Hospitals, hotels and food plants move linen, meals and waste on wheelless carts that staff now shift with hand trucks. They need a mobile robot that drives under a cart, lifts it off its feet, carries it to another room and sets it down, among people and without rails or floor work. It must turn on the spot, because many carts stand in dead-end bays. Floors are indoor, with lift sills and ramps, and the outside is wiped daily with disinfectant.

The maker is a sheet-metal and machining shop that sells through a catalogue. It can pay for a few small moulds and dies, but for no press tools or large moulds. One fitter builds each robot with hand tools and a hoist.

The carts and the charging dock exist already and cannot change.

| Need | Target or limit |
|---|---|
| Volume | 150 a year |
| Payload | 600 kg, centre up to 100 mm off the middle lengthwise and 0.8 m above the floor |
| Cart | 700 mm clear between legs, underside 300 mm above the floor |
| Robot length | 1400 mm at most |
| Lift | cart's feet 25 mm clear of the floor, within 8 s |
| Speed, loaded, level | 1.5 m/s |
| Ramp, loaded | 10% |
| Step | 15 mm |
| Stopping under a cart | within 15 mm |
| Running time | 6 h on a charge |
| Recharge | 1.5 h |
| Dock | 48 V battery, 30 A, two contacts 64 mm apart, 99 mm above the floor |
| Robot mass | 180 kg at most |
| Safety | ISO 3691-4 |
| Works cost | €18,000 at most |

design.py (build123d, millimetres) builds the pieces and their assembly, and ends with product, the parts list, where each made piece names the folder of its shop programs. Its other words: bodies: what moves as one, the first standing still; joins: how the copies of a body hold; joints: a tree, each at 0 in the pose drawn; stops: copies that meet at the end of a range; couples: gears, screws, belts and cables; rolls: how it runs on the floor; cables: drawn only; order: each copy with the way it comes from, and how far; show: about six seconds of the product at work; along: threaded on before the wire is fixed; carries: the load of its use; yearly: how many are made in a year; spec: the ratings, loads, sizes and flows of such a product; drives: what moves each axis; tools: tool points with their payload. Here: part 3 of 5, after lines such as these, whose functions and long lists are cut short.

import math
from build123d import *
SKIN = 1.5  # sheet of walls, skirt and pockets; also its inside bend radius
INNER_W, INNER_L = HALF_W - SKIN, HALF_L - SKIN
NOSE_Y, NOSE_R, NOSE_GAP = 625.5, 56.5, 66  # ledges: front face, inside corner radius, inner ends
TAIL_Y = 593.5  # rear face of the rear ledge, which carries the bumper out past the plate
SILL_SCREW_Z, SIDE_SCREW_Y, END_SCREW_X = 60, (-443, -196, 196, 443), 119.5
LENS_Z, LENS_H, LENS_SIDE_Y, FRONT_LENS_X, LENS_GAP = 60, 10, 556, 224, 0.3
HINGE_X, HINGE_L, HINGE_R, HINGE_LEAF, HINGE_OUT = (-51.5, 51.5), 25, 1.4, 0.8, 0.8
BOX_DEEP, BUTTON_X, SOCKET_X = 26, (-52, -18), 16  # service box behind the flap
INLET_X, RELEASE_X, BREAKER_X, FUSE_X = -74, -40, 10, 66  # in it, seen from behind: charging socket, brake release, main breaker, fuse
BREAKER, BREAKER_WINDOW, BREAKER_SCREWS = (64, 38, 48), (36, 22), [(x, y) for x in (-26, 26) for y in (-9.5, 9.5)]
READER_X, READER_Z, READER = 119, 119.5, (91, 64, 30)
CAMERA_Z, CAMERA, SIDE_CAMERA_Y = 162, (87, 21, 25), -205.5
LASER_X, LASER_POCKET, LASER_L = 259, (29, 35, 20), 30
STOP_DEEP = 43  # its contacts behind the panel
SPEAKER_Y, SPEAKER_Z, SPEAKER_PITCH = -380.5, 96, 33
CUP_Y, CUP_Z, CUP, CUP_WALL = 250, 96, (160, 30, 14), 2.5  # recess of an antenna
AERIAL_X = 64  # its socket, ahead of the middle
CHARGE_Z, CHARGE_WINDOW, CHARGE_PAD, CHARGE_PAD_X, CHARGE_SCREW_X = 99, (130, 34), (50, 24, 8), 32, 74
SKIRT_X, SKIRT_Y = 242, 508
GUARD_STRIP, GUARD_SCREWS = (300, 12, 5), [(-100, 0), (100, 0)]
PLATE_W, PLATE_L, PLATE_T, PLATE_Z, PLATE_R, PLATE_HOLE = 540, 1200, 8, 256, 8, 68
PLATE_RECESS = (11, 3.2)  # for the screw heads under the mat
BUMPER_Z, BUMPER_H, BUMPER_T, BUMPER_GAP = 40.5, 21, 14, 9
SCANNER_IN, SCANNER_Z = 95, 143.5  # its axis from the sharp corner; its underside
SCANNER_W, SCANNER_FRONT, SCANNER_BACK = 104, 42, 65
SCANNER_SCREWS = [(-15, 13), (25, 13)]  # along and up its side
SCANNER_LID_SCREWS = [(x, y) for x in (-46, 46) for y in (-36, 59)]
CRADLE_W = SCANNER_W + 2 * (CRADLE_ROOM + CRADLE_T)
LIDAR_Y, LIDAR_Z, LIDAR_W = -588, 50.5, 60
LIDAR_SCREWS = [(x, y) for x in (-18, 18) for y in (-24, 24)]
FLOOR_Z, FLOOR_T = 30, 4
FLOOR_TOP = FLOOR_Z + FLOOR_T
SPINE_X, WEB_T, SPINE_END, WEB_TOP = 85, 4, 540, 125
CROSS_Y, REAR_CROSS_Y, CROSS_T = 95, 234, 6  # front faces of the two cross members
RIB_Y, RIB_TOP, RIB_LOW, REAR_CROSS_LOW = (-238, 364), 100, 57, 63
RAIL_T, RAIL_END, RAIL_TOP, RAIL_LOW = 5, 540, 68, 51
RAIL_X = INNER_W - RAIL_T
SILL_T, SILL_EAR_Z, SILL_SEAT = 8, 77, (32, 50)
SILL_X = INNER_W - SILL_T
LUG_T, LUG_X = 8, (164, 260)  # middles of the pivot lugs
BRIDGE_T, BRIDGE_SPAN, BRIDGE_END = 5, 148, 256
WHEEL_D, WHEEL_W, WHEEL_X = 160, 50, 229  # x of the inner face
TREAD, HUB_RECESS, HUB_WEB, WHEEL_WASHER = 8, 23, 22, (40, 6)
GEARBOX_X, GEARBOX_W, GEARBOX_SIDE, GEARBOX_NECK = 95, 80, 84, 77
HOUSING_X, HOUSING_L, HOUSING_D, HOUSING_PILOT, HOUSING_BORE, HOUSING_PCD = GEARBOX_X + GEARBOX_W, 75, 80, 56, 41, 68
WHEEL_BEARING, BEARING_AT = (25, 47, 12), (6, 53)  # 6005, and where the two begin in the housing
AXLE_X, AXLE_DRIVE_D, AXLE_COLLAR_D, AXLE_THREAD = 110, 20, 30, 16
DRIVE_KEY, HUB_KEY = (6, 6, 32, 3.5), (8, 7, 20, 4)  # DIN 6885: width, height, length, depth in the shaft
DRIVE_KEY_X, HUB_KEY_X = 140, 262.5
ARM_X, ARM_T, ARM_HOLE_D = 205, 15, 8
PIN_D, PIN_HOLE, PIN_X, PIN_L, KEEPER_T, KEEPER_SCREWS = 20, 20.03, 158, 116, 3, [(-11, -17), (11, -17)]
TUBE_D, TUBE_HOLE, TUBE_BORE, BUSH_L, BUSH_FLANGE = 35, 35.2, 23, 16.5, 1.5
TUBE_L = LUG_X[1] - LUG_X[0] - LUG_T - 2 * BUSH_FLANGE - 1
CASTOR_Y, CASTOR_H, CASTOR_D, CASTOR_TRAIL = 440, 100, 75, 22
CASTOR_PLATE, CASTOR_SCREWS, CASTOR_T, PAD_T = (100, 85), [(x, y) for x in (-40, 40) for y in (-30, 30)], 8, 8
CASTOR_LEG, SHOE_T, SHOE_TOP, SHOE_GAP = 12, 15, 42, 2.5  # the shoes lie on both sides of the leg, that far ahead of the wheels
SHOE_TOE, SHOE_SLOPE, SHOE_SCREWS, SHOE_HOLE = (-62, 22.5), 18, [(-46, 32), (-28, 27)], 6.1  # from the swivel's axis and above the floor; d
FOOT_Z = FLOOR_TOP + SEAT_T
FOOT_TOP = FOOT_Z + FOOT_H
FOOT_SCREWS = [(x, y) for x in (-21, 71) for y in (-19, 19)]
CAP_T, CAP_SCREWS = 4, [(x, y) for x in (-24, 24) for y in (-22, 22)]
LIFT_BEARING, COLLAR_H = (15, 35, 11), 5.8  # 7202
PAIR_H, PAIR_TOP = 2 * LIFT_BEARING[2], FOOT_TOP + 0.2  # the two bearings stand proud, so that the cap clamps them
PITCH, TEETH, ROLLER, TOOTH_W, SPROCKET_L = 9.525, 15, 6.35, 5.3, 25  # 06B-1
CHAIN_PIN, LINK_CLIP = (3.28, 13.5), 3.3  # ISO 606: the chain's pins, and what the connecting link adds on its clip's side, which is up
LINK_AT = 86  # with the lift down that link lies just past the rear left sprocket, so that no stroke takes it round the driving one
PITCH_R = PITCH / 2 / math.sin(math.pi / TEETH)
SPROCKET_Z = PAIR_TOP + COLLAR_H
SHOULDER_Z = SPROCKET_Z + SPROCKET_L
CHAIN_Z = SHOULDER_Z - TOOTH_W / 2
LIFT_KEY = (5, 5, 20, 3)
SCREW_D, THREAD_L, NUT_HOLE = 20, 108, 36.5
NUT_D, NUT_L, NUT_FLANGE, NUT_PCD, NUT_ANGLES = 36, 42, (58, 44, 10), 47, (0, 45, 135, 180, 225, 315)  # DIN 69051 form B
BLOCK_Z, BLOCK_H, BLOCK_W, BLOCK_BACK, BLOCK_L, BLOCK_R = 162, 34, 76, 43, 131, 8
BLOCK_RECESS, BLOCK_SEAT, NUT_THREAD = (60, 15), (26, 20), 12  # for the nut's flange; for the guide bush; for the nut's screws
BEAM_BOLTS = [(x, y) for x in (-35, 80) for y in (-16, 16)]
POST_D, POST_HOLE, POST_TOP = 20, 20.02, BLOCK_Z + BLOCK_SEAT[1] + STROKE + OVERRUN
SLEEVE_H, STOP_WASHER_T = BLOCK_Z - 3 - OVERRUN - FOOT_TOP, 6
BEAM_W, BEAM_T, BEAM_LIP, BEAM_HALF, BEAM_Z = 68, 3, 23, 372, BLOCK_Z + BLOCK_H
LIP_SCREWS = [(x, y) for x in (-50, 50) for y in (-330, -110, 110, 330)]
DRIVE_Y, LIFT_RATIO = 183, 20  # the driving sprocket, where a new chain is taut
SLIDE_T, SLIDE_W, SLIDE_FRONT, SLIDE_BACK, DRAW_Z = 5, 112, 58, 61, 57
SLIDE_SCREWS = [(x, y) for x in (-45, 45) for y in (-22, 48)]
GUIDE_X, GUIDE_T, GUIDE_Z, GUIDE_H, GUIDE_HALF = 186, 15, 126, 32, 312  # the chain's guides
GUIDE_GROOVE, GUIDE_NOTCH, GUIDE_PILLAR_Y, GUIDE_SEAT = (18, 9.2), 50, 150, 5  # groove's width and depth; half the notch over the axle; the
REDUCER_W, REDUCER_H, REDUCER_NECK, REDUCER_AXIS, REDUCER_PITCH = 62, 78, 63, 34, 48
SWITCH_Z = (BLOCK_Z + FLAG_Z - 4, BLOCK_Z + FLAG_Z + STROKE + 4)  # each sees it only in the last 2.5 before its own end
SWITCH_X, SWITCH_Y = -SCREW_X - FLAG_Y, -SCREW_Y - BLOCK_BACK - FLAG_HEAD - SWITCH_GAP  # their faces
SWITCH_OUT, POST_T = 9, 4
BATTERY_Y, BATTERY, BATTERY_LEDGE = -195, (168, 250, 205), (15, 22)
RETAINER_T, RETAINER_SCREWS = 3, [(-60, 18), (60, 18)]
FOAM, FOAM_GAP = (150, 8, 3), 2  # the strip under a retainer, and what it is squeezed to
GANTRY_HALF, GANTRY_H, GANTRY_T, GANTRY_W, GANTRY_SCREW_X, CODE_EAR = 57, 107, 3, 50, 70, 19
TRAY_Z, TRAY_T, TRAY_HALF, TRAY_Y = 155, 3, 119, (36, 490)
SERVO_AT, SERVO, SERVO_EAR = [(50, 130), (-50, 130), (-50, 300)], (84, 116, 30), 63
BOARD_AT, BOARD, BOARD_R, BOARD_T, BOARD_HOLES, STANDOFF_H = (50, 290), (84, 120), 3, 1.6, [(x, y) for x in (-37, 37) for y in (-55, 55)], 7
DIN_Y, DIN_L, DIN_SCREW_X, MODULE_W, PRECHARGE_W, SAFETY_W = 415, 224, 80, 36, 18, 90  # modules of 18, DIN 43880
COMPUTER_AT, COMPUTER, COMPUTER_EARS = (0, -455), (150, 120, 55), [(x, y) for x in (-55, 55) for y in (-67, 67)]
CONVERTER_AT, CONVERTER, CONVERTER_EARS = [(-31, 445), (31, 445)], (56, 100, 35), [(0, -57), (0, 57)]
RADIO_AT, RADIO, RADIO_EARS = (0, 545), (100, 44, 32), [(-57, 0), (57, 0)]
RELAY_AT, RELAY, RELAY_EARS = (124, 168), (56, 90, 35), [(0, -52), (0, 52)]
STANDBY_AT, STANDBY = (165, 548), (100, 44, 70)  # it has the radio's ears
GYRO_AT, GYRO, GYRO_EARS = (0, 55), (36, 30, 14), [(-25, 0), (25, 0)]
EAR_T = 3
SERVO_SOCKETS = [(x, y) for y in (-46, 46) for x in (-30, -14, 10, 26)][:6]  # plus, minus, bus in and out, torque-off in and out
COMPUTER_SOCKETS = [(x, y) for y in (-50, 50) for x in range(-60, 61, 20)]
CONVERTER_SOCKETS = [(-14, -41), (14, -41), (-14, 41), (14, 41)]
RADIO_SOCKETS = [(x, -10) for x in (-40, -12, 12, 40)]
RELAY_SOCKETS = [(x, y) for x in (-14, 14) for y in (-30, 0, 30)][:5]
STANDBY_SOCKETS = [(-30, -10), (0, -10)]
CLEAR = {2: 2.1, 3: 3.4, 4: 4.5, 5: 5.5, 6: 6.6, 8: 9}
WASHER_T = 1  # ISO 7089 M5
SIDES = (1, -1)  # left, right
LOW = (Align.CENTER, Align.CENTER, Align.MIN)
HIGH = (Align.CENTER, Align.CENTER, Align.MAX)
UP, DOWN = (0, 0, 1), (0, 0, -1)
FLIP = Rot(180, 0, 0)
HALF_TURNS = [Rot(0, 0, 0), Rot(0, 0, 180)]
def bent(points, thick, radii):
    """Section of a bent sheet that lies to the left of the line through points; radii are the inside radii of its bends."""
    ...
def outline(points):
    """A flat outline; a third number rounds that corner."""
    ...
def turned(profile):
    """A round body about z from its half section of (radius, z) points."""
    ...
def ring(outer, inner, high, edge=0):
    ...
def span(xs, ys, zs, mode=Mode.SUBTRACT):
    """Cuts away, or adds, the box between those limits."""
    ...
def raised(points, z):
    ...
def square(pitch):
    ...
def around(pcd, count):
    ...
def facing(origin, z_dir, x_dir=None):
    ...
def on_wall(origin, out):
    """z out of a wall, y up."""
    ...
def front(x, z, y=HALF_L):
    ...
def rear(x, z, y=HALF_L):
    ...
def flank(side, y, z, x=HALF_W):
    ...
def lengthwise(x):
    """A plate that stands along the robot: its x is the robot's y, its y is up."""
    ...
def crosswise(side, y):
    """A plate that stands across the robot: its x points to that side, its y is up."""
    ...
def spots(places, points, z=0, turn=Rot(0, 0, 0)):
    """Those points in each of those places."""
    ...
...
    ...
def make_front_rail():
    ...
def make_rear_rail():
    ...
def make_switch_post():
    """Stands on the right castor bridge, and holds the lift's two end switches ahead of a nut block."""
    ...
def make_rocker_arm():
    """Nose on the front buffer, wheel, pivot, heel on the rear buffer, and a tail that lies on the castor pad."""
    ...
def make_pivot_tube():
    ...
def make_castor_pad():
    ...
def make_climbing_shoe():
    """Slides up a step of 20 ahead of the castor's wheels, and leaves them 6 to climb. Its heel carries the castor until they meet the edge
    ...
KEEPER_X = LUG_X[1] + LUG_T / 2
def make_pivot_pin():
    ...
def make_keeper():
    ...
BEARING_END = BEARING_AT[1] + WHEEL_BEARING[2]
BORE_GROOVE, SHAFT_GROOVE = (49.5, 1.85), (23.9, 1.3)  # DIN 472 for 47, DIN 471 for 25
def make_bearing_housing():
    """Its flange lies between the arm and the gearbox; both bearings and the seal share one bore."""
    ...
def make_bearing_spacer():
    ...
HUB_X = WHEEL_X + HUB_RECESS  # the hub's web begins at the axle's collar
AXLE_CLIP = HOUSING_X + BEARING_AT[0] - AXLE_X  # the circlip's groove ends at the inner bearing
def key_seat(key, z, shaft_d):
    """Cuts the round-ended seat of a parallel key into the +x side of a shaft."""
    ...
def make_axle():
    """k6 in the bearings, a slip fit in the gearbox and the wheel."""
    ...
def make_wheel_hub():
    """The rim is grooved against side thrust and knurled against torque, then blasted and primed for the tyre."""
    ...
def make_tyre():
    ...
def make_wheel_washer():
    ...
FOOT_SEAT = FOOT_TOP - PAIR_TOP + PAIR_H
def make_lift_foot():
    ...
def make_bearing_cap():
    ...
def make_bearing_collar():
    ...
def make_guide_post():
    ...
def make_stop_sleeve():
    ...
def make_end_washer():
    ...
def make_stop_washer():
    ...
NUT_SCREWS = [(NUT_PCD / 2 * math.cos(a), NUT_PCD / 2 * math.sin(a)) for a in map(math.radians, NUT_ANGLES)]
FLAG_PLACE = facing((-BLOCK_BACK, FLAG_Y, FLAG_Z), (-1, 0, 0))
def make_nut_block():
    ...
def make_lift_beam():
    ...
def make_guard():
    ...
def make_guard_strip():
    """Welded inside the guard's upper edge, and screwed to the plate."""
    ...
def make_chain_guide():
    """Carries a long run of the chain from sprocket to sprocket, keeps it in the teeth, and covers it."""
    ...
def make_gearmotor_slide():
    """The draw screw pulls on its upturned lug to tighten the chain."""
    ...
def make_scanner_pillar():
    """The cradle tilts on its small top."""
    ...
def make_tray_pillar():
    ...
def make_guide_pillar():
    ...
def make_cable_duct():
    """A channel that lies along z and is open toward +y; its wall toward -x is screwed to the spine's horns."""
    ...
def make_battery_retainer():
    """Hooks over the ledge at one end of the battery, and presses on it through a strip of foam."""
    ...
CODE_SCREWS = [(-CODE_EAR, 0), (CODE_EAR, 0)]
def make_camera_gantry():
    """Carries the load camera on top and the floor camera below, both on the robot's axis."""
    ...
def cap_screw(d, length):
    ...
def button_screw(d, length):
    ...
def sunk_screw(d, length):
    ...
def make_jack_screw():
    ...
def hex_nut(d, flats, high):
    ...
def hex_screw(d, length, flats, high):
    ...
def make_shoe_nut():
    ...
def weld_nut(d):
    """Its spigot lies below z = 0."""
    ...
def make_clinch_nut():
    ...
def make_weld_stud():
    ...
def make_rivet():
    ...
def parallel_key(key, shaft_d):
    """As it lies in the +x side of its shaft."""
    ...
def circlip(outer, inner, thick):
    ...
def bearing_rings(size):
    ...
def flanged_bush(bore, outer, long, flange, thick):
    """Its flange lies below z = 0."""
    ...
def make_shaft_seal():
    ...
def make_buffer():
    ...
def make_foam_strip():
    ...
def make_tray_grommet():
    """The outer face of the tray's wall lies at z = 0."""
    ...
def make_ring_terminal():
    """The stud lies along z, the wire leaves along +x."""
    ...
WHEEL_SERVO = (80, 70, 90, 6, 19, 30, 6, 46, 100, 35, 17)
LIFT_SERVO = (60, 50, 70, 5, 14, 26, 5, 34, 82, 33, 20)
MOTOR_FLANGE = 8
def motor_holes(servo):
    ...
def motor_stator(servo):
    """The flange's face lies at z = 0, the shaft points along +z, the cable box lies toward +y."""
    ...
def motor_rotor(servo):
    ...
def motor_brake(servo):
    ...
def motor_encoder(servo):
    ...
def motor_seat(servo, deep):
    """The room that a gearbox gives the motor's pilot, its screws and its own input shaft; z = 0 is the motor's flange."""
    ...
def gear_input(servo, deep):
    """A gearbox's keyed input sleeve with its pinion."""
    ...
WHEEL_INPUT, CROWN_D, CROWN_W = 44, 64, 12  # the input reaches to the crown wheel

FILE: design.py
GEARBOX_MOTOR = facing((GEARBOX_NECK, 0, GEARBOX_W / 2), (-1, 0, 0), (0, 0, 1))


def make_wheel_gearbox():
    """z runs along the hollow output shaft, from the inner face; the motor lies toward +x."""
    with BuildPart() as case:
        with BuildSketch():
            RectangleRounded(GEARBOX_SIDE, GEARBOX_SIDE, 14)
            Rectangle(GEARBOX_NECK, WHEEL_SERVO[0], align=(Align.MIN, Align.CENTER))
        extrude(amount=GEARBOX_W)
        with Locations((0, 0, GEARBOX_W)):
            Cylinder(HOUSING_BORE / 2 - 0.02, 3, align=LOW)
            with Locations(around(HOUSING_PCD, 6)):
                Cylinder(6 / 2, 18, align=HIGH, mode=Mode.SUBTRACT)
        Hole(16.03)
        with Locations((0, 0, GEARBOX_W / 2)):
            Cylinder(CROWN_D / 2 + 1.5, CROWN_W + 0.2, mode=Mode.SUBTRACT)
        add(GEARBOX_MOTOR * motor_seat(WHEEL_SERVO, WHEEL_INPUT), mode=Mode.SUBTRACT)
    return case.part


def make_wheel_gearbox_output():
    with BuildPart() as output:
        Cylinder(16, GEARBOX_W, align=LOW)
        with Locations((0, 0, GEARBOX_W / 2)):
            Cylinder(CROWN_D / 2, CROWN_W)
        Hole(AXLE_DRIVE_D / 2)
        span((0, 12.8), (-DRIVE_KEY[0] / 2, DRIVE_KEY[0] / 2), (0, GEARBOX_W))
    return output.part


LIFT_INPUT, LIFT_CROWN = 39, 46


def make_lift_gearbox():
    """Stands on its foot at z = 0, the output pointing up, the motor toward +y."""
    with BuildPart() as case:
        with BuildSketch():
            RectangleRounded(REDUCER_W, REDUCER_W, 5)
        extrude(amount=REDUCER_H)
        span((-LIFT_SERVO[0] / 2, LIFT_SERVO[0] / 2), (0, REDUCER_NECK), (REDUCER_AXIS - LIFT_SERVO[0] / 2, REDUCER_AXIS + LIFT_SERVO[0] / 2), Mode.ADD)
        with Locations((0, 0, 10)):
            Cylinder(10.03, REDUCER_H, align=LOW, mode=Mode.SUBTRACT)
        with Locations((0, 0, REDUCER_AXIS)):
            Cylinder(LIFT_CROWN / 2 + 1.5, CROWN_W + 0.2, mode=Mode.SUBTRACT)
        with Locations(square(REDUCER_PITCH)):
            Cylinder(5 / 2, 12, align=LOW, mode=Mode.SUBTRACT)
        add(LIFT_DRIVE.inverse() * LIFT_MOTOR * motor_seat(LIFT_SERVO, LIFT_INPUT), mode=Mode.SUBTRACT)
    return case.part


def make_lift_gearbox_output():
    shoulder = SPROCKET_Z - FLOOR_TOP - SLIDE_T
    with BuildPart() as output:
        with Locations((0, 0, 11)):
            Cylinder(10, shoulder - 11, align=LOW)
        with Locations((0, 0, REDUCER_AXIS)):
            Cylinder(LIFT_CROWN / 2, CROWN_W)
        with Locations((0, 0, shoulder)):
            Cylinder(LIFT_BEARING[0] / 2, SPROCKET_L - 0.5, align=LOW)
        key_seat(LIFT_KEY, shoulder + SPROCKET_L / 2, LIFT_BEARING[0])
        with Locations((0, 0, shoulder + SPROCKET_L)):
            Cylinder(6 / 2, 13, align=HIGH, mode=Mode.SUBTRACT)
    return output.part


JOURNAL_L, LOCK_NUT_H = SPROCKET_L + COLLAR_H + PAIR_H, 8.3


def make_ball_screw():
    """Its shoulder lies at z = 0; sprocket, collar, bearings and lock nut go on the journal below."""
    r, journal, end = SCREW_D / 2, LIFT_BEARING[0] / 2, -JOURNAL_L - LOCK_NUT_H - 3
    with BuildPart() as spindle:
        add(turned([(0, end), (journal - 0.7, end), (journal, end + 0.7), (journal, 0), (r, 0), (r, THREAD_L - 1), (r - 1, THREAD_L), (0, THREAD_L)]))
        key_seat(LIFT_KEY, -SPROCKET_L / 2, LIFT_BEARING[0])
    return spindle.part


def make_ball_nut():
    """The flange's seat lies at z = 0, the body below."""
    across, flats, thick = NUT_FLANGE
    with BuildPart() as nut:
        with BuildSketch():
            Circle(across / 2)
            Rectangle(across, flats, mode=Mode.INTERSECT)
            with Locations(NUT_SCREWS):
                Circle(CLEAR[6] / 2, mode=Mode.SUBTRACT)
        extrude(amount=thick)
        Cylinder(NUT_D / 2, NUT_L - thick, align=HIGH)
        Hole(SCREW_D / 2 + 0.2)
    return nut.part


def make_lock_nut():
    with BuildPart() as nut:
        add(turned([(7.5, 0), (10.5, 0), (12, -1.5), (12, -LOCK_NUT_H), (7.5, -LOCK_NUT_H)]))
        with PolarLocations(12, 4):
            Box(3.6, 4, 3 * LOCK_NUT_H, mode=Mode.SUBTRACT)
    return nut.part


def make_sprocket():
    """Stands on its hub; a tooth gap and the keyway point along +x."""
    seat, tip = 0.52 * ROLLER, PITCH_R + 1.9
    with BuildSketch() as teeth:
        Circle(tip)
        with PolarLocations(PITCH_R, TEETH):
            Circle(seat, mode=Mode.SUBTRACT)
            Polygon((-1.6, -2.85), (2.4, -4.6), (2.4, 4.6), (-1.6, 2.85), align=None, mode=Mode.SUBTRACT)
    with BuildPart() as sprocket:
        Cylinder(17, SPROCKET_L, align=LOW)
        extrude(Plane.XY.offset(SPROCKET_L) * teeth.sketch, -TOOTH_W)
        Hole(LIFT_BEARING[0] / 2)
        span((0, 9.8), (-LIFT_KEY[0] / 2, LIFT_KEY[0] / 2), (0, SPROCKET_L))
    return sprocket.part


def make_chain():
    """Rollers and pins in two rows of straight plates, closed by a connecting link."""
    edges, link = [], ROLLERS[LINK_AT:LINK_AT + 2]
    for shift in (4.1, -4.1):
        arcs = [[(x + (PITCH_R + way * shift) * math.cos(a), y + (PITCH_R + way * shift) * math.sin(a)) for a in (meet, (meet + leave) / 2, leave)]
                for ((x, y), way), (meet, leave, _) in zip(CHAIN_WHEELS, chain_runs())]
        with BuildLine() as edge:
            for arc, following in zip(arcs, arcs[1:] + arcs[:1]):
                ThreePointArc(*arc)
                Line(arc[2], following[0])
        edges.append(edge.wire())
    with BuildPart() as chain:
        for z in (-5.4, 2.9):
            extrude(Pos(0, 0, z) * Face(edges[0], edges[1:]), 2.5, UP)
        with Locations(ROLLERS):
            Cylinder(ROLLER / 2, 5.8)
            Cylinder(CHAIN_PIN[0] / 2, CHAIN_PIN[1])
        with Locations(link):
            Cylinder(CHAIN_PIN[0] / 2, CHAIN_PIN[1] / 2 + LINK_CLIP, align=LOW)
        with BuildSketch(Plane.XY.offset(CHAIN_PIN[1] / 2)):  # the link's clip
            SlotCenterPoint((Vector(link[0]) + Vector(link[1])) / 2, link[1], ROLLER)
        extrude(amount=0.8)
    return chain.part


CASTOR_AXLE = facing((0, CASTOR_TRAIL, CASTOR_D / 2 - CASTOR_H), (1, 0, 0))


def make_castor_plate():
    with BuildPart() as plate:
        with BuildSketch():
            RectangleRounded(*CASTOR_PLATE, 8)
            with Locations(CASTOR_SCREWS):
                Circle(CLEAR[8] / 2, mode=Mode.SUBTRACT)
        extrude(amount=-CASTOR_T)
        add(turned([(0, 0), (12, 0), (12, -14), (18, -14), (18, -18), (0, -18)]))  # king pin and its race
    return plate.part


def make_castor_fork():
    """A swivel head with one leg between the twin wheels; the leg's nose is drilled for the climbing shoes."""
    axle = CASTOR_D / 2 - CASTOR_H
    with BuildPart() as fork:
        add(turned([(12.05, -CASTOR_T - 0.05), (31, -CASTOR_T - 0.05), (31, -22, 2), (0, -22), (0, -18.05), (18.05, -18.05), (18.05, -13.95), (12.05, -13.95)]))
        extrude(Plane.YZ * outline([(-24, -20), (-56, axle - 10, 8), (-28, axle - 19, 8), (CASTOR_TRAIL + 14, axle - 13, 10), (28, -20)]), CASTOR_LEG / 2, both=True)
        with Locations(CASTOR_AXLE):
            Hole(7.55)
        with Locations([facing((0, y, z - CASTOR_H), (1, 0, 0)) for y, z in SHOE_SCREWS]):
            Hole(SHOE_HOLE / 2)
    return fork.part


def make_castor_wheels():
    r = CASTOR_D / 2
    half = [(0, 28), (r - 8, 28), (r - 8, 30), (r, 30, 3), (r, 7, 2), (12, 7), (12, 6.1), (7.5, 6.1)]
    return turned(half + [(x, -z, *edge) for x, z, *edge in half[::-1]])


def make_scanner_base():
    with BuildPart() as base:
        with BuildSketch():
            with Locations((0, (SCANNER_BACK - SCANNER_FRONT) / 2)):
                RectangleRounded(SCANNER_W, SCANNER_FRONT + SCANNER_BACK, 10)
        extrude(amount=6)
        with Locations(SCANNER_LID_SCREWS):  # notches for its screws
            Cylinder(4.5, 2.5, align=LOW, mode=Mode.SUBTRACT)
    return base.part


SCAN_LEVELS = [z - SCANNER_Z for z in (182, 195, 198, 215, 232)]  # housing, neck, shield, window, cap


def make_scanner_housing():
    body, neck, shield, window, cap = SCAN_LEVELS
    with BuildPart() as housing:
        with BuildSketch(Plane.XY.offset(6)):
            with Locations((0, (SCANNER_BACK - SCANNER_FRONT) / 2)):
                RectangleRounded(SCANNER_W, SCANNER_FRONT + SCANNER_BACK, 10)
        extrude(amount=body - 6)
        chamfer(housing.edges().group_by(Axis.Z)[-1], 1.5)
        add(turned([(0, body - 1), (41, body - 1), (41, neck), (76, neck), (78, shield), (0, shield)]))
        span((-80, 80), (SCANNER_BACK, 80), (body, cap))
        with Locations((0, 0, window)):
            Cylinder(47.5, cap - window, align=LOW)
        extrude(Plane.XY.offset(window) * outline([(-34, 0), (34, 0), (34, SCANNER_BACK, 4), (-34, SCANNER_BACK, 4)]), cap - window)
        span((-22, 22), (44, SCANNER_BACK), (body - 1, window), Mode.ADD)
        span((24, 42), (-SCANNER_FRONT, 0.4 - SCANNER_FRONT), (8, 30))  # cover of the service port
        with Locations(raised(SCANNER_LID_SCREWS, body)):  # the lid's screws, in their recesses
            Cylinder(4.5, 3.5, align=HIGH, mode=Mode.SUBTRACT)
        with Locations(raised(SCANNER_LID_SCREWS, body - 3.5)):
            Cylinder(2.5, 2, align=LOW)
        with Locations([flank(side, y, z, SCANNER_W / 2) for side in SIDES for y, z in SCANNER_SCREWS]):
            Cylinder(5 / 2, 9, align=HIGH, mode=Mode.SUBTRACT)
    return housing.part


def make_scanner_window():
    return turned([(0, SCAN_LEVELS[2]), (38, SCAN_LEVELS[2]), (40, SCAN_LEVELS[3]), (0, SCAN_LEVELS[3])])


def make_lidar_base():
    with BuildPart() as base:
        Box(LIDAR_W, LIDAR_W, 23, align=LOW)
        fillet(base.edges().filter_by(Axis.Y).group_by(Axis.Z)[-1], 4)
        with Locations([(side * 28, 3, 3) for side in SIDES]):  # cooling fins
            with GridLocations(0, 8, 1, 6):
                Box(12, 4.5, 30, align=LOW, mode=Mode.SUBTRACT)
        Cylinder(21, 25, align=LOW)
        with Locations(LIDAR_SCREWS):
            Cylinder(3 / 2, 7, align=LOW, mode=Mode.SUBTRACT)
    return base.part


def make_lidar_dome():
    with BuildPart() as dome:
        with BuildSketch(Plane.XZ):
            with BuildLine():
                Polyline((9, 56), (0, 56), (0, 25), (25.5, 25), (25.5, 31), (22.5, 32.5))
                RadiusArc((22.5, 32.5), (9, 56), -27)
            make_face()
        revolve(axis=Axis.Z)
        with BuildSketch(Plane.XY.offset(25)):  # flutes of its ring
            with PolarLocations(25.5, 36):
                Rectangle(1.6, 1.6)
        extrude(amount=8, mode=Mode.SUBTRACT)
    return dome.part


def make_depth_camera():
    wide, high, deep = CAMERA
    with BuildPart() as camera:
        with BuildSketch():
            SlotOverall(wide - 2.5, high - 1.5)
        extrude(amount=-deep)
        with BuildSketch():
            SlotOverall(wide - 9, high - 7)
        extrude(amount=-2, mode=Mode.SUBTRACT)
        with Locations(raised(SENSOR_SCREWS, -deep)):
            Cylinder(4 / 2, 8, align=LOW, mode=Mode.SUBTRACT)
    return camera.part


def make_depth_camera_glass():
    with BuildPart() as glass:
        with BuildSketch():
            SlotOverall(CAMERA[0] - 9, CAMERA[1] - 7)
        extrude(amount=-2)
        for x, r in ((-30, 4), (-10, 5.5), (17.5, 4), (32, 3)):  # imager, projector, imager, colour camera
            with Locations((x, 0)):
                Cylinder(r, 0.8, align=HIGH, mode=Mode.SUBTRACT)
    return glass.part


def make_reader():
    wide, high, deep = READER
    with BuildPart() as reader:
        with BuildSketch():
            RectangleRounded(wide - 2, high - 2, 3.5)
        extrude(amount=-deep)
        fillet(reader.edges().group_by(Axis.Z)[-1], 1)
        with Locations(raised(SENSOR_SCREWS, -deep)):
            Cylinder(4 / 2, 8, align=LOW, mode=Mode.SUBTRACT)
    return reader.part


def make_line_laser():
    return turned([(0, -0.8), (2, -0.8), (2, 0), (5.5, 0), (6, -0.5), (6, -LASER_L), (0, -LASER_L)])


def make_stop_body():
    return turned([(0, -13), (11, -13), (11, 0), (14, 0), (14, 7), (0, 7)])


def make_stop_head():
    return turned([(0, 7), (15.5, 7), (15.5, 20), (19, 20, 1), (19, 32, 3), (13, 32), (13, 31.5), (11, 31.5), (11, 32), (0, 32)])


def make_stop_contacts():
    with BuildPart() as contacts:
        with Locations((0, 0, -13)):
            Box(29.5, 29.5, 6, align=HIGH)
            with GridLocations(10, 0, 2, 1):
                Box(9.7, 38, STOP_DEEP - 13, align=HIGH)
    return contacts.part


FITTING_DEEP = 28


def panel_fitting(head, high, d):
    """A push button or socket with a threaded barrel."""
    return turned([(0, -FITTING_DEEP), (d / 2, -FITTING_DEEP), (d / 2, 0), (head / 2, 0), (head / 2, high - 1), (head / 2 - 1, high), (d / 2 - 2, high), (d / 2 - 2, high - 1), (0, high - 1)])


def make_brake_release():
    with BuildPart() as switch:
        add(panel_fitting(24, 4, 19))
        Box(6, 22, 18, align=LOW)
    return switch.part


def make_main_breaker():
    """Its face lies at z = 0. A padlock through the guard's cheeks holds the lever off."""
    wide, high = BREAKER_WINDOW
    with BuildPart() as breaker:
        Box(*BREAKER, align=HIGH)
        Box(wide, high, 20, align=LOW)
        span((-wide, wide), (3 - high / 2, high / 2 - 3), (4, 20))
        span((4, 10), (4 - high / 2, high / 2 - 4), (0, 18), Mode.ADD)
        with Locations(facing((0, 0, 13), (0, 1, 0))):
            Hole(3.5)
        with Locations(BREAKER_SCREWS):
            Cylinder(3 / 2, 7, align=HIGH, mode=Mode.SUBTRACT)
    return breaker.part


def make_antenna():
    """A knuckled blade, folded flat in its cup; z = 0 is the cup's floor."""
    with BuildPart() as antenna:
        add(turned([(0, -10), (3, -10), (3, 0), (6, 0), (6, 12), (0, 12)]))
        with Locations(facing((0, 0, 7.5), (1, 0, 0))):
            Cylinder(5, 20, align=LOW)
            Cylinder(3.5, 28, align=LOW)
        with BuildSketch(Plane.XY.offset(5)):
            with Locations((80, 0)):
                RectangleRounded(110, 10, 2)
        extrude(amount=7)
    return antenna.part


def make_speaker():
    """Its frame's face lies at z = 0, the magnet toward +z."""
    with BuildPart() as speaker:
        with BuildSketch():
            RectangleRounded(41, 41, 4)
            with Locations(square(SPEAKER_PITCH)):
                Circle(2.4, mode=Mode.SUBTRACT)
        extrude(amount=2)
        add(turned([(0, 2), (18, 2), (12, 10), (12, 18), (0, 18)]))
        Cone(17, 6, 6, align=LOW, mode=Mode.SUBTRACT)
    return speaker.part


def hinge_knuckle(long):
    with BuildPart() as knuckle:
        Cylinder(HINGE_R, long, rotation=(0, 90, 0))
    return knuckle.part


def make_hinge_fixed():
    """The pin lies along x; this leaf lies under the roof of the service box."""
    with BuildPart() as leaf:
        add(hinge_knuckle(HINGE_L))
        span((-HINGE_L / 2, HINGE_L / 2), (HINGE_R - HINGE_LEAF, HINGE_R), (-14, 0), Mode.ADD)
        span((-4.3, 4.3), (-2, 2), (-1.6, 2))
        Cylinder(0.6, HINGE_L, rotation=(0, 90, 0))
    return leaf.part


def make_hinge_moving():
    """Cranked, to lie behind the flap."""
    back, top = -HINGE_OUT - SKIN - HINGE_LEAF, HINGE_LEAF - HINGE_R
    with BuildPart() as leaf:
        add(hinge_knuckle(8.4))
        span((-4.2, 4.2), (-HINGE_R, top), (back, 0), Mode.ADD)
        span((-HINGE_L / 2, HINGE_L / 2), (-11, top), (back, back + HINGE_LEAF), Mode.ADD)
        Cylinder(0.63, HINGE_L, rotation=(0, 90, 0), mode=Mode.SUBTRACT)
        with Locations(RIVETS):
            Hole(CLEAR[2] / 2)
    return leaf.part


def make_flap_stop():
    with BuildPart() as stop:
        Box(12, 6, 12, align=(Align.CENTER, Align.MIN, Align.MAX))
    return stop.part


def make_end_switch():
    return turned([(0, 0), (4, 0), (4, -27), (3, -30), (0, -30)])


SOCKET_H = 4


def case(size, ears, sockets, fins=0):
    """A boxed unit on a base with screw ears; its sockets stand on top."""
    wide, long, high = size
    with BuildPart() as unit:
        Box(*size, align=LOW)
        fillet(unit.edges().filter_by(Axis.Z), 3)
        with BuildSketch():
            RectangleRounded(max(wide, 2 * max(x for x, _ in ears) + 12), max(long, 2 * max(y for _, y in ears) + 12), 3)
            with Locations(ears):
                Circle(CLEAR[4] / 2, mode=Mode.SUBTRACT)
        extrude(amount=EAR_T)
        if fins:
            with Locations((0, 0, high)):
                with GridLocations(8, 0, fins, 1):
                    Box(4, long - 40, 6, align=HIGH, mode=Mode.SUBTRACT)
        with Locations(raised(sockets, high)):
            Box(14, 9, SOCKET_H, align=LOW)
    return unit.part


MOTOR_PLUG_X, MOTOR_PLUG_W, MOTOR_PLUG_Z, MOTOR_PLUG_OUT = (22, -22), (30, 16), 17, 3  # motor and encoder, in front

def make_servo_drive():
    with BuildPart() as drive:
        add(case(SERVO, [(0, -SERVO_EAR), (0, SERVO_EAR)], SERVO_SOCKETS, 8))
        for x, wide in zip(MOTOR_PLUG_X, MOTOR_PLUG_W):
            with Locations((x, -SERVO[1] / 2, MOTOR_PLUG_Z)):
                Box(wide, 2 * MOTOR_PLUG_OUT, 16)
    return drive.part


BATTERY_PLUG, PLUG_PITCH, PLUG_L = on_wall((-60, BATTERY_Y + BATTERY[1] / 2, 211), (0, 1)), 16, 30


def make_battery():
    wide, long, high = BATTERY
    with BuildPart() as battery:
        Box(*BATTERY, align=LOW)
        fillet(battery.edges().group_by(Axis.Z)[-1], 4)
        with BuildSketch(Plane.YZ):
            RectangleRounded(long + 2 * BATTERY_LEDGE[0], BATTERY_LEDGE[1], 4, align=(Align.CENTER, Align.MIN))
        extrude(amount=wide / 2, both=True)
        with Locations(Pos(0, -BATTERY_Y, -FLOOR_TOP) * BATTERY_PLUG):
            with GridLocations(PLUG_PITCH, 0, 2, 1):
                Cylinder(6, 16, align=HIGH, mode=Mode.SUBTRACT)
        with Locations((0, 0, high)):  # grips
            with GridLocations(0, long - 70, 1, 2):
                Box(90, 25, 15, align=HIGH, mode=Mode.SUBTRACT)
    return battery.part


def make_battery_plug():
    with BuildPart() as plug:
        with BuildSketch():
            RectangleRounded(36, 16, 3)
        extrude(amount=PLUG_L)
        with GridLocations(PLUG_PITCH, 0, 2, 1):
            Cylinder(6, 15, align=HIGH)
    return plug.part


def make_code_camera():
    with BuildPart() as camera:
        Box(29, 29, 30, align=LOW)
        Box(2 * CODE_EAR + 8, 12, EAR_T, align=LOW)
        add(turned([(0, 30), (12, 30), (12, 50), (9, 50), (9, 48), (0, 48)]))
        with Locations(CODE_SCREWS):
            Hole(CLEAR[3] / 2)
    return camera.part


def make_din_rail():
    """EN 60715, 35 x 7.5, along x."""
    line = [(-17.5, 6.5), (-13.5, 6.5), (-13.5, 0), (13.5, 0), (13.5, 6.5), (17.5, 6.5)]
    with BuildPart() as rail:
        extrude(Plane.YZ * bent(line, 1, 0.5), DIN_L / 2, both=True)
        with GridLocations(2 * DIN_SCREW_X, 0, 2, 1):
            Hole(CLEAR[4] / 2)
    return rail.part


MODULE_HALF, TERMINAL_Z = 43, 45  # the terminals lie in both end faces


def din_module(wide, high):
    """A unit that clips on the rail; z = 0 is the rail's foot."""
    half = [(18, 3), (MODULE_HALF, 3), (MODULE_HALF, TERMINAL_Z + 12), (23, TERMINAL_Z + 12), (23, high)]
    with BuildPart() as unit:
        extrude(Plane.YZ * outline(half + [(-y, z) for y, z in half[::-1]] + [(-16.9, 6.5), (-17.5, 6.5), (-17.5, 7.5), (17.5, 7.5), (17.5, 6.5), (16.9, 6.5)]), wide / 2 - 0.1, both=True)
        with Locations((0, 0, TERMINAL_Z + 12)):  # terminal screws
            with GridLocations(wide / 2, 66, 2, 2):
                Cylinder(3.5, 4, align=HIGH, mode=Mode.SUBTRACT)
    return unit.part


# ================================================================ assembly
def up(places, z, turn=Rot(0, 0, 0)):
    """Those places, each moved along its own z."""
    return [place * Pos(0, 0, z) * turn for place in places]


LEFT_RIGHT = [Rot(0, 0, 0), Rot(0, 180, 0)]  # a flat piece, and the same turned over for the other side
TUBE_X = LUG_X[0] + LUG_T / 2 + BUSH_FLANGE + 0.5
SEAL_AT = BEARING_END + 2.2
NUT_Z = BEAM_Z - BLOCK_RECESS[1]
PLATE_SEAT = PLATE_Z + PLATE_T - PLATE_RECESS[1]
HATCHES = [flank(s, 0, 0) for s in SIDES]
STRAPS = [turn * flank(1, 0, 0, SKIRT_X - SKIN) for turn in HALF_TURNS]
FRONT_SILL = [flank(s, y, SILL_SCREW_Z) for s in SIDES for y in SIDE_SCREW_Y[:2]] + [front(s * END_SCREW_X, SILL_SCREW_Z, NOSE_Y) for s in SIDES]
REAR_SILL = [flank(s, y, SILL_SCREW_Z) for s in SIDES for y in SIDE_SCREW_Y[2:]] + [rear(s * END_SCREW_X, SILL_SCREW_Z, TAIL_Y) for s in SIDES]
FRONT_LIGHTS, REAR_LIGHTS = [[Pos(0, 0, LENS_Z) * turn for turn in turns] for turns in (LEFT_RIGHT, (FLIP, HALF_TURNS[1]))]
CHARGER, READER_AT = rear(0, CHARGE_Z), front(READER_X, READER_Z)
CHARGE_PADS, CHARGE_EARS = [[CHARGER * Pos(s * x, 0) for s in SIDES] for x in (CHARGE_PAD_X, CHARGE_SCREW_X)]
CHARGE_TERMINALS = [pad * Pos(0, 0, CONTACT_BACK - CONTACT_FLANGE[1]) * FLIP * turn for pad, turn in zip(CHARGE_PADS, HALF_TURNS)]
AERIALS = spots(CUPS, [(-AERIAL_X, 0)], -CUP[2])
BUTTONS, SOCKET = spots([SERVICE], [(x, 0) for x in BUTTON_X]), SERVICE * Pos(SOCKET_X, 0)
RELEASE, FUSE, INLET, MAIN_BREAKER = SWITCHES * Pos(RELEASE_X, 0), SWITCHES * Pos(FUSE_X, 0), SWITCHES * Pos(INLET_X, 0), SWITCHES * Pos(BREAKER_X, 0, -SKIN)
SPEAKER_STUDS = spots([SPEAKER], square(SPEAKER_PITCH))
CODE_CAMERAS = [Pos(0, 0, FLOOR_TOP + GANTRY_H), Pos(0, 0, FLOOR_TOP + GANTRY_H - GANTRY_T) * FLIP * Rot(0, 0, 90)]
END_SWITCHES = [rear(SWITCH_X, z, SWITCH_Y) for z in SWITCH_Z]
SHOES = [place * Pos(0, 0, -CASTOR_H) * lengthwise(0) for place in CASTORS]
SHOE_HALF = CASTOR_LEG / 2 + SHOE_T
GUIDES = [lengthwise(s * GUIDE_X) * turn for s, turn in zip(SIDES, LEFT_RIGHT)]
SILL_BUMPERS = [facing((s * INNER_W, 0, BUMPER_Z), (0, 1, 0), (s, 0, 0)) for s in SIDES]
LIFT_BEARINGS = [place for column in COLUMNS for place in (column * Pos(0, 0, FOOT_TOP - FOOT_SEAT), column * Pos(0, 0, PAIR_TOP) * FLIP)]
WHEEL_BEARINGS = [axle * Pos(0, 0, HOUSING_X + z) for axle in AXLES for z in BEARING_AT]
SCANNER_BOLTS = [place * flank(s, y, SCANNER_Z + z, CRADLE_W / 2) for place in SCANNERS for s in SIDES for y, z in SCANNER_SCREWS]

if __name__ == "__main__":
    ledge_top, stop_corner, scanner_corner, stop_pocket = make_ledge_top(), make_stop_corner(), make_scanner_corner(), make_stop_pocket()
    camera_bracket, lug, hatch, deck, skirt, strap, guard = make_camera_bracket(), make_lug(), make_hatch(), make_deck(), make_skirt(), make_skirt_strap(), make_guard()
    front_lens, rear_lens, front_light, rear_light = make_front_lens(), make_rear_lens(), make_front_light(), make_rear_light()
    front_side, rear_side, front_corner, rear_corner = make_front_side_bumper(), make_rear_side_bumper(), make_front_bumper_corner(), make_rear_bumper_corner()
    cup, contact, cradle, scanner_pillar, tray_pillar = make_antenna_cup(), make_charge_contact(), make_scanner_cradle(), make_scanner_pillar(), make_tray_pillar()
    spine, rib, pivot_lug, bridge, side_rail = make_spine(), make_rib(), make_pivot_lug(), make_castor_bridge(), make_side_rail()
    arm, tube, pad, pin, keeper = make_rocker_arm(), make_pivot_tube(), make_castor_pad(), make_pivot_pin(), make_keeper()
    housing, spacer, axle, hub, tyre, wheel_washer = make_bearing_housing(), make_bearing_spacer(), make_axle(), make_wheel_hub(), make_tyre(), make_wheel_washer()
    foot, cap, collar, post, sleeve = make_lift_foot(), make_bearing_cap(), make_bearing_collar(), make_guide_post(), make_stop_sleeve()
    stop_washer, block, beam, retainer = make_stop_washer(), make_nut_block(), make_lift_beam(), make_battery_retainer()
    sill, sill_seat, guard_strip, contact_sleeve = make_sill(), make_sill_seat(), make_guard_strip(), make_contact_sleeve()
    foot_seat, shoe, chain_guide, guide_pillar, duct, sill_bumper = make_foot_seat(), make_climbing_shoe(), make_chain_guide(), make_guide_pillar(), make_cable_duct(), make_sill_bumper()

    wheel_inner, wheel_outer = bearing_rings(WHEEL_BEARING)
    lift_inner, lift_outer = bearing_rings(LIFT_BEARING)
    pivot_bush, guide_bush = flanged_bush(PIN_D + 0.05, TUBE_BORE, BUSH_L, 30, BUSH_FLANGE), flanged_bush(POST_D + 0.06, BLOCK_SEAT[0], BLOCK_SEAT[1], 32, 3)
    bore_clip, shaft_clip, seal, buffer = circlip(BORE_GROOVE[0], 42.5, 1.75), circlip(30, SHAFT_GROOVE[0], 1.2), make_shaft_seal(), make_buffer()
    drive_key, hub_key, lift_key = parallel_key(DRIVE_KEY, AXLE_DRIVE_D), parallel_key(HUB_KEY, WHEEL_BEARING[0]), parallel_key(LIFT_KEY, LIFT_BEARING[0])
    gearbox, gearbox_output, gearbox_input = make_wheel_gearbox(), make_wheel_gearbox_output(), gear_input(WHEEL_SERVO, WHEEL_INPUT)
    stator, rotor, brake, encoder = [part(WHEEL_SERVO) for part in (motor_stator, motor_rotor, motor_brake, motor_encoder)]
    castor_plate, castor_fork, castor_wheels = make_castor_plate(), make_castor_fork(), make_castor_wheels()
    ball_screw, ball_nut, lock_nut, sprocket = make_ball_screw(), make_ball_nut(), make_lock_nut(), make_sprocket()
    scanner_base, scanner_housing, scanner_window = make_scanner_base(), make_scanner_housing(), make_scanner_window()
    camera, camera_glass, code_camera, line_laser, antenna = make_depth_camera(), make_depth_camera_glass(), make_code_camera(), make_line_laser(), make_antenna()
    stop_body, stop_head, stop_contacts, button = make_stop_body(), make_stop_head(), make_stop_contacts(), panel_fitting(22, 2.5, 19)
    hinge_fixed, hinge_moving, rivet, stud, clinch_nut = make_hinge_fixed(), make_hinge_moving(), make_rivet(), make_weld_stud(), make_clinch_nut()
    end_switch, servo_drive, contactor, converter = make_end_switch(), make_servo_drive(), din_module(MODULE_W, 66), case(CONVERTER, CONVERTER_EARS, CONVERTER_SOCKETS, 5)
    stop_nut, button_nut, switch_nut, aerial_nut, nut_3 = ring(28, 22, 6), hex_nut(19, 22, 3), hex_nut(8, 13, 4), hex_nut(6, 8, 2), hex_nut(3, 5.5, 2.4)
    weld_nut_5, weld_nut_8, foam_strip, ring_terminal, lead_bush = weld_nut(5), weld_nut(8), make_foam_strip(), make_ring_terminal(), flanged_bush(3.2, STRIP_LEAD_HOLE, RAIL_T + 1.5, 10, 1.5)
    sill_strip, pinch_strip, grommet, socket_nut, shoe_nut = make_sill_switch_strip(), make_pinch_strip(), make_tray_grommet(), hex_nut(16, 19, 2.5), make_shoe_nut()
    washer_5, insert, standoff = ring(10, 5.3, WASHER_T), turned([(2.5, -6), (3, -6), (3, 0), (2.5, 0)]), ring(4.2, 3, TRAY_T + STANDOFF_H)
    cap_3x6, cap_3x12, cap_4x8, cap_4x12, cap_5x8, cap_5x16, cap_5x25 = [cap_screw(*size) for size in ((3, 6), (3, 12), (4, 8), (4, 12), (5, 8), (5, 16), (5, 25))]
    cap_6x12, cap_6x16, cap_6x20, cap_6x50, cap_8x16, cap_8x20 = [cap_screw(*size) for size in ((6, 12), (6, 16), (6, 20), (6, 50), (8, 16), (8, 20))]
    cap_4x16, button_3x6, button_4x6, button_4x16, jack_screw = cap_screw(4, 16), button_screw(3, 6), button_screw(4, 6), button_screw(4, 16), make_jack_screw()
    button_5x8, button_5x10, button_5x12, button_5x16 = [button_screw(5, length) for length in (8, 10, 12, 16)]
    button_6x12, button_6x16, button_6x20 = [button_screw(6, length) for length in (12, 16, 20)]
    sunk_4x8, sunk_5x12, sunk_6x10, sunk_6x16, sunk_6x20, sunk_8x16 = [sunk_screw(*size) for size in ((4, 8), (5, 12), (6, 10), (6, 16), (6, 20), (8, 16))]

    assembly = Compound(children=[
        Pos(0, 0, FLOOR_Z) * make_floor_plate(),  # Floor plate-1
        *[lengthwise(s * (SPINE_X + WEB_T / 2)) * spine for s in SIDES],  # Spine
        crosswise(1, CROSS_Y + CROSS_T / 2) * make_cross_member(),  # Cross member-1
        crosswise(1, REAR_CROSS_Y + CROSS_T / 2) * make_rear_cross_member(),  # Rear cross member-1
        *[place * foot_seat for place in up(COLUMNS, FLOOR_TOP)],  # Foot seat
        *[crosswise(s, y) * rib for s in SIDES for y in RIB_Y],  # Rib
        *[lengthwise(s * x) * pivot_lug for s in SIDES for x in LUG_X],  # Pivot lug
        *[place * turn * bridge for place, turn in zip(CASTORS, HALF_TURNS)],  # Castor bridge
        *[lengthwise(s * (RAIL_X + RAIL_T / 2)) * side_rail for s in SIDES],  # Side rail
        *[lengthwise(s * (SILL_X - RAIL_T / 2)) * turn * sill_seat for s in SIDES for turn in LEFT_RIGHT],  # Sill seat
        *[lengthwise(s * (SILL_X + SILL_T / 2)) * sill for s in SIDES],  # Sill
        *[place * lead_bush for place in [flank(1, y, STRIP_LEAD_Z, RAIL_X) for y in STRIP_LEAD_Y] + [flank(s, SILL_LEAD_Y, STRIP_LEAD_Z, SILL_X) for s in SIDES]],  # Lead bush
        Pos(0, 0, 0) * make_front_rail(),  # Front rail-1
        Rot(0, 0, 180) * make_rear_rail(),  # Rear rail-1
        Pos(SWITCH_X, 0, 0) * crosswise(1, SWITCH_Y - SWITCH_OUT) * make_switch_post(),  # Switch post-1
        *[place * buffer for place in spots(ORIGIN, BUFFERS, FLOOR_TOP)],  # Rocker buffer
        *[place * sunk_6x10 for place in spots(ORIGIN, BUFFERS, FLOOR_Z, FLIP)],  # Buffer screw

        *[place * castor_plate for place in CASTORS],  # Castor plate
        *[place * castor_fork for place in CASTORS],  # Castor fork
        *[place * CASTOR_AXLE * castor_wheels for place in CASTORS],  # Castor wheel
        *[place * Pos(0, 0, s * (SHOE_HALF - SHOE_T / 2)) * shoe for place in SHOES for s in SIDES],  # Climbing shoe
        *[place * cap_6x50 for place in spots(SHOES, SHOE_SCREWS, SHOE_HALF)],  # Shoe screw
        *[place * shoe_nut for place in spots(SHOES, SHOE_SCREWS, -SHOE_HALF, FLIP)],  # Shoe nut
        *[place * weld_nut_8 for place in spots(CASTORS[:2], CASTOR_SCREWS, BRIDGE_T)],  # Bridge nut
        *[place * cap_8x20 for place in spots(CASTORS[:2], CASTOR_SCREWS, -CASTOR_T, FLIP)],  # Front castor screw, thread lock
        *[place * cap_8x16 for place in spots(CASTORS[2:], CASTOR_SCREWS, -CASTOR_T, FLIP)],  # Rear castor screw

        *[lengthwise(s * ARM_X) * arm for s in SIDES],  # Rocker arm
        *[place * tube for place in up(PIVOTS, TUBE_X)],  # Pivot tube
        *[place * pad for place in CASTORS[2:]],  # Castor pad
        *[place * end * pivot_bush for place in up(PIVOTS, TUBE_X) for end in (Pos(0, 0, 0), Pos(0, 0, TUBE_L) * FLIP)],  # Pivot bush
        *[place * pin for place in up(PIVOTS, PIN_X)],  # Pivot pin
        *[place * keeper for place in up(PIVOTS, KEEPER_X)],  # Keeper
        *[place * button_5x10 for place in spots(PIVOTS, KEEPER_SCREWS, KEEPER_X + KEEPER_T)],  # Keeper screw, thread lock

        *[place * housing for place in up(AXLES, HOUSING_X)],  # Bearing housing
        *[place * wheel_outer for place in WHEEL_BEARINGS],  # Wheel bearing outer ring
        *[place * wheel_inner for place in WHEEL_BEARINGS],  # Wheel bearing inner ring
        *[place * spacer for place in up(AXLES, HOUSING_X + BEARING_AT[0] + WHEEL_BEARING[2])],  # Bearing spacer
        *[place * bore_clip for place in up(AXLES, HOUSING_X + BEARING_END + 0.05)],  # Housing circlip
        *[place * seal for place in up(AXLES, HOUSING_X + SEAL_AT)],  # Shaft seal
        *[place * axle for place in up(AXLES, AXLE_X)],  # Axle
        *[place * shaft_clip for place in up(AXLES, AXLE_X + AXLE_CLIP - 1.25)],  # Axle circlip
        *[place * drive_key for place in up(AXLES, DRIVE_KEY_X)],  # Drive key
        *[place * hub_key for place in up(AXLES, HUB_KEY_X)],  # Hub key
        *[place * hub for place in up(AXLES, WHEEL_X)],  # Wheel hub
        *[place * tyre for place in up(AXLES, WHEEL_X)],  # Tyre
        *[place * wheel_washer for place in up(AXLES, HUB_X + HUB_WEB)],  # Wheel washer
        *[place * sunk_8x16 for place in up(AXLES, HUB_X + HUB_WEB + WHEEL_WASHER[1])],  # Wheel screw, thread lock
        *[place * gearbox for place in up(AXLES, GEARBOX_X)],  # Wheel gearbox
        *[place * gearbox_output for place in up(AXLES, GEARBOX_X)],  # Wheel gearbox output
        *[place * gearbox_input for place in WHEEL_MOTORS],  # Wheel gearbox input
        *[place * cap_6x50 for place in spots(AXLES, around(HOUSING_PCD, 6), ARM_X + ARM_T / 2)],  # Gearbox screw
        *[place * stator for place in WHEEL_MOTORS],  # Wheel motor stator
        *[place * rotor for place in WHEEL_MOTORS],  # Wheel motor rotor
        *[place * brake for place in WHEEL_MOTORS],  # Wheel brake
        *[place * encoder for place in WHEEL_MOTORS],  # Wheel encoder
        *[place * cap_6x20 for place in spots(WHEEL_MOTORS, motor_holes(WHEEL_SERVO), -MOTOR_FLANGE, FLIP)],  # Wheel motor screw

        *[place * foot for place in up(COLUMNS, FOOT_Z)],  # Lift foot
        *[place * sunk_6x20 for place in spots(COLUMNS, FOOT_SCREWS, FLOOR_Z, FLIP)],  # Foot screw
        *[place * sunk_6x16 for place in up(POSTS, FLOOR_Z, FLIP)],  # Post screw
        *[place * lift_outer for place in LIFT_BEARINGS],  # Lift bearing outer ring
        *[place * lift_inner for place in LIFT_BEARINGS],  # Lift bearing inner ring
        *[place * cap for place in up(COLUMNS, PAIR_TOP)],  # Bearing cap
        *[place * cap_4x12 for place in spots(COLUMNS, CAP_SCREWS, PAIR_TOP + CAP_T)],  # Cap screw
        *[place * collar for place in up(SPINDLES, PAIR_TOP)],  # Bearing collar
        *[place * ball_screw for place in up(SPINDLES, SHOULDER_Z)],  # Ball screw
        *[place * lock_nut for place in up(SPINDLES, FOOT_TOP - FOOT_SEAT)],  # Lock nut
        *[place * sprocket for place in up([*SPINDLES, DRIVE_SPINDLE], SPROCKET_Z)],  # Sprocket
        *[place * lift_key for place in up([*SPINDLES, DRIVE_SPINDLE], SPROCKET_Z + SPROCKET_L / 2)],  # Sprocket key
        *[place * post for place in up(POSTS, FLOOR_TOP)],  # Guide post
        *[place * sleeve for place in up(POSTS, FOOT_TOP)],  # Stop sleeve
        *[place * stop_washer for place in up(POSTS, POST_TOP)],  # Stop washer
        *[place * button_6x16 for place in up(POSTS, POST_TOP + STOP_WASHER_T)],  # Stop screw, thread lock
        DRIVE_SPINDLE * Pos(0, 0, SHOULDER_Z) * make_end_washer(),  # End washer-1
        DRIVE_SPINDLE * Pos(0, 0, SHOULDER_Z + CAP_T) * button_6x12,  # End screw, thread lock-1
        *[place * ball_nut for place in up(COLUMNS, NUT_Z)],  # Ball nut
        *[place * block for place in up(COLUMNS, BLOCK_Z)],  # Nut block
        *[place * guide_bush for place in up(POSTS, BLOCK_Z)],  # Guide bush
        *[place * button_6x20 for place in spots(COLUMNS, NUT_SCREWS, NUT_Z + NUT_FLANGE[2])],  # Ball nut screw
        Pos(0, 0, CHAIN_Z) * make_chain(),  # Chain-1
        *[place * guide_pillar for place in up(GUIDE_PILLARS, FLOOR_TOP)],  # Guide pillar
        *[place * chain_guide for place in GUIDES],  # Chain guide
        *[place * cap_4x16 for place in up(GUIDE_PILLARS, GUIDE_Z + GUIDE_SEAT)],  # Guide screw, thread lock
        Pos(0, DRIVE_Y, FLOOR_TOP) * make_gearmotor_slide(),  # Gearmotor slide-1
        *[place * washer_5 for place in spots([Pos(0, DRIVE_Y)], SLIDE_SCREWS, FLOOR_Z, FLIP)],  # Slide washer
        *[place * button_5x12 for place in spots([Pos(0, DRIVE_Y)], SLIDE_SCREWS, FLOOR_Z - WASHER_T, FLIP)],  # Slide screw
        front(0, DRAW_Z, -CROSS_Y) * washer_5,  # Draw washer-1
        front(0, DRAW_Z, WASHER_T - CROSS_Y) * hex_screw(5, 35, 8, 3.5),  # Draw screw-1
        LIFT_DRIVE * make_lift_gearbox(),  # Lift gearbox-1
        DRIVE_SPINDLE * Pos(0, 0, FLOOR_TOP + SLIDE_T) * make_lift_gearbox_output(),  # Lift gearbox output-1
        LIFT_MOTOR * gear_input(LIFT_SERVO, LIFT_INPUT),  # Lift gearbox input-1
        *[place * sunk_5x12 for place in spots([LIFT_DRIVE], square(REDUCER_PITCH), -SLIDE_T, FLIP)],  # Lift gearbox screw
        LIFT_MOTOR * motor_stator(LIFT_SERVO),  # Lift motor stator-1
        LIFT_MOTOR * motor_rotor(LIFT_SERVO),  # Lift motor rotor-1
        LIFT_MOTOR * motor_brake(LIFT_SERVO),  # Lift brake-1
        LIFT_MOTOR * motor_encoder(LIFT_SERVO),  # Lift encoder-1
        *[place * cap_5x16 for place in spots([LIFT_MOTOR], motor_holes(LIFT_SERVO), -MOTOR_FLANGE, FLIP)],  # Lift motor screw
        *[place * end_switch for place in END_SWITCHES],  # End switch
        *[place * switch_nut for place in up(END_SWITCHES, -SWITCH_OUT) + up(END_SWITCHES, -SWITCH_OUT - POST_T, FLIP)],  # End switch nut
        COLUMNS[3] * Pos(0, 0, BLOCK_Z) * FLAG_PLACE * cap_screw(8, 12),  # Flag screw, thread lock-1

        *[place * beam for place in BEAMS],  # Lift beam
        *[place * cap_6x12 for place in spots(COLUMNS, BEAM_BOLTS, BEAM_Z + BEAM_T)],  # Beam screw, thread lock
        Pos(0, 0, PLATE_Z) * make_lift_plate(),  # Lift plate-1
        *[place * weld_nut_5 for place in spots(BEAMS, LIP_SCREWS, PLATE_Z - BEAM_T - BEAM_Z, FLIP)],  # Beam nut
        *[place * button_5x12 for place in spots(BEAMS, LIP_SCREWS, PLATE_SEAT - BEAM_Z)],  # Plate screw
        *[place * guard for place in up(HALF_TURNS, PLATE_Z)],  # Guard
        *[place * guard_strip for place in GUARD_STRIPS],  # Guard strip
        *[place * button_5x10 for place in spots(GUARD_STRIPS, GUARD_SCREWS, PLATE_SEAT - PLATE_Z)],  # Guard screw
        Pos(0, 0, PLATE_Z) * make_camera_window(),  # Camera window-1
        Pos(0, 0, PLATE_Z + PLATE_T) * make_mat(),  # Mat-1

        Pos(0, BATTERY_Y, FLOOR_TOP) * make_battery(),  # Battery-1
        BATTERY_PLUG * make_battery_plug(),  # Battery plug-1
        *[place * retainer for place in RETAINERS],  # Battery retainer
        *[place * foam_strip for place in spots(RETAINERS, [(0, -9)], BATTERY_LEDGE[1] + FOAM_GAP)],  # Foam strip
        *[place * cap_5x8 for place in spots(RETAINERS, RETAINER_SCREWS, RETAINER_T)],  # Retainer screw, thread lock
        Pos(0, 0, FLOOR_TOP) * make_camera_gantry(),  # Camera gantry-1

        *[place * cap_4x8 for place in up(GANTRY_FEET, FLOOR_TOP + GANTRY_T)],  # Gantry screw, thread lock
        *[place * code_camera for place in CODE_CAMERAS],  # Code camera
        *[place * cap_3x6 for place in spots(CODE_CAMERAS, CODE_SCREWS, EAR_T)],  # Code camera screw
        Pos(*COMPUTER_AT, FLOOR_TOP) * case(COMPUTER, COMPUTER_EARS, COMPUTER_SOCKETS, 17),  # Computer-1
        Pos(*CONVERTER_AT[0], FLOOR_TOP) * converter,  # 24 V converter-1
        Pos(*CONVERTER_AT[1], FLOOR_TOP) * converter,  # 12 V converter-1
        Pos(*RADIO_AT, FLOOR_TOP) * case(RADIO, RADIO_EARS, RADIO_SOCKETS),  # Radio-1
        Pos(*GYRO_AT, FLOOR_TOP) * case(GYRO, GYRO_EARS, [(0, 0)]),  # Inertial unit-1
        Pos(*RELAY_AT, FLOOR_TOP) * case(RELAY, RELAY_EARS, RELAY_SOCKETS),  # Brake relay-1
        Pos(*STANDBY_AT, FLOOR_TOP) * case(STANDBY, RADIO_EARS, STANDBY_SOCKETS),  # Standby battery-1
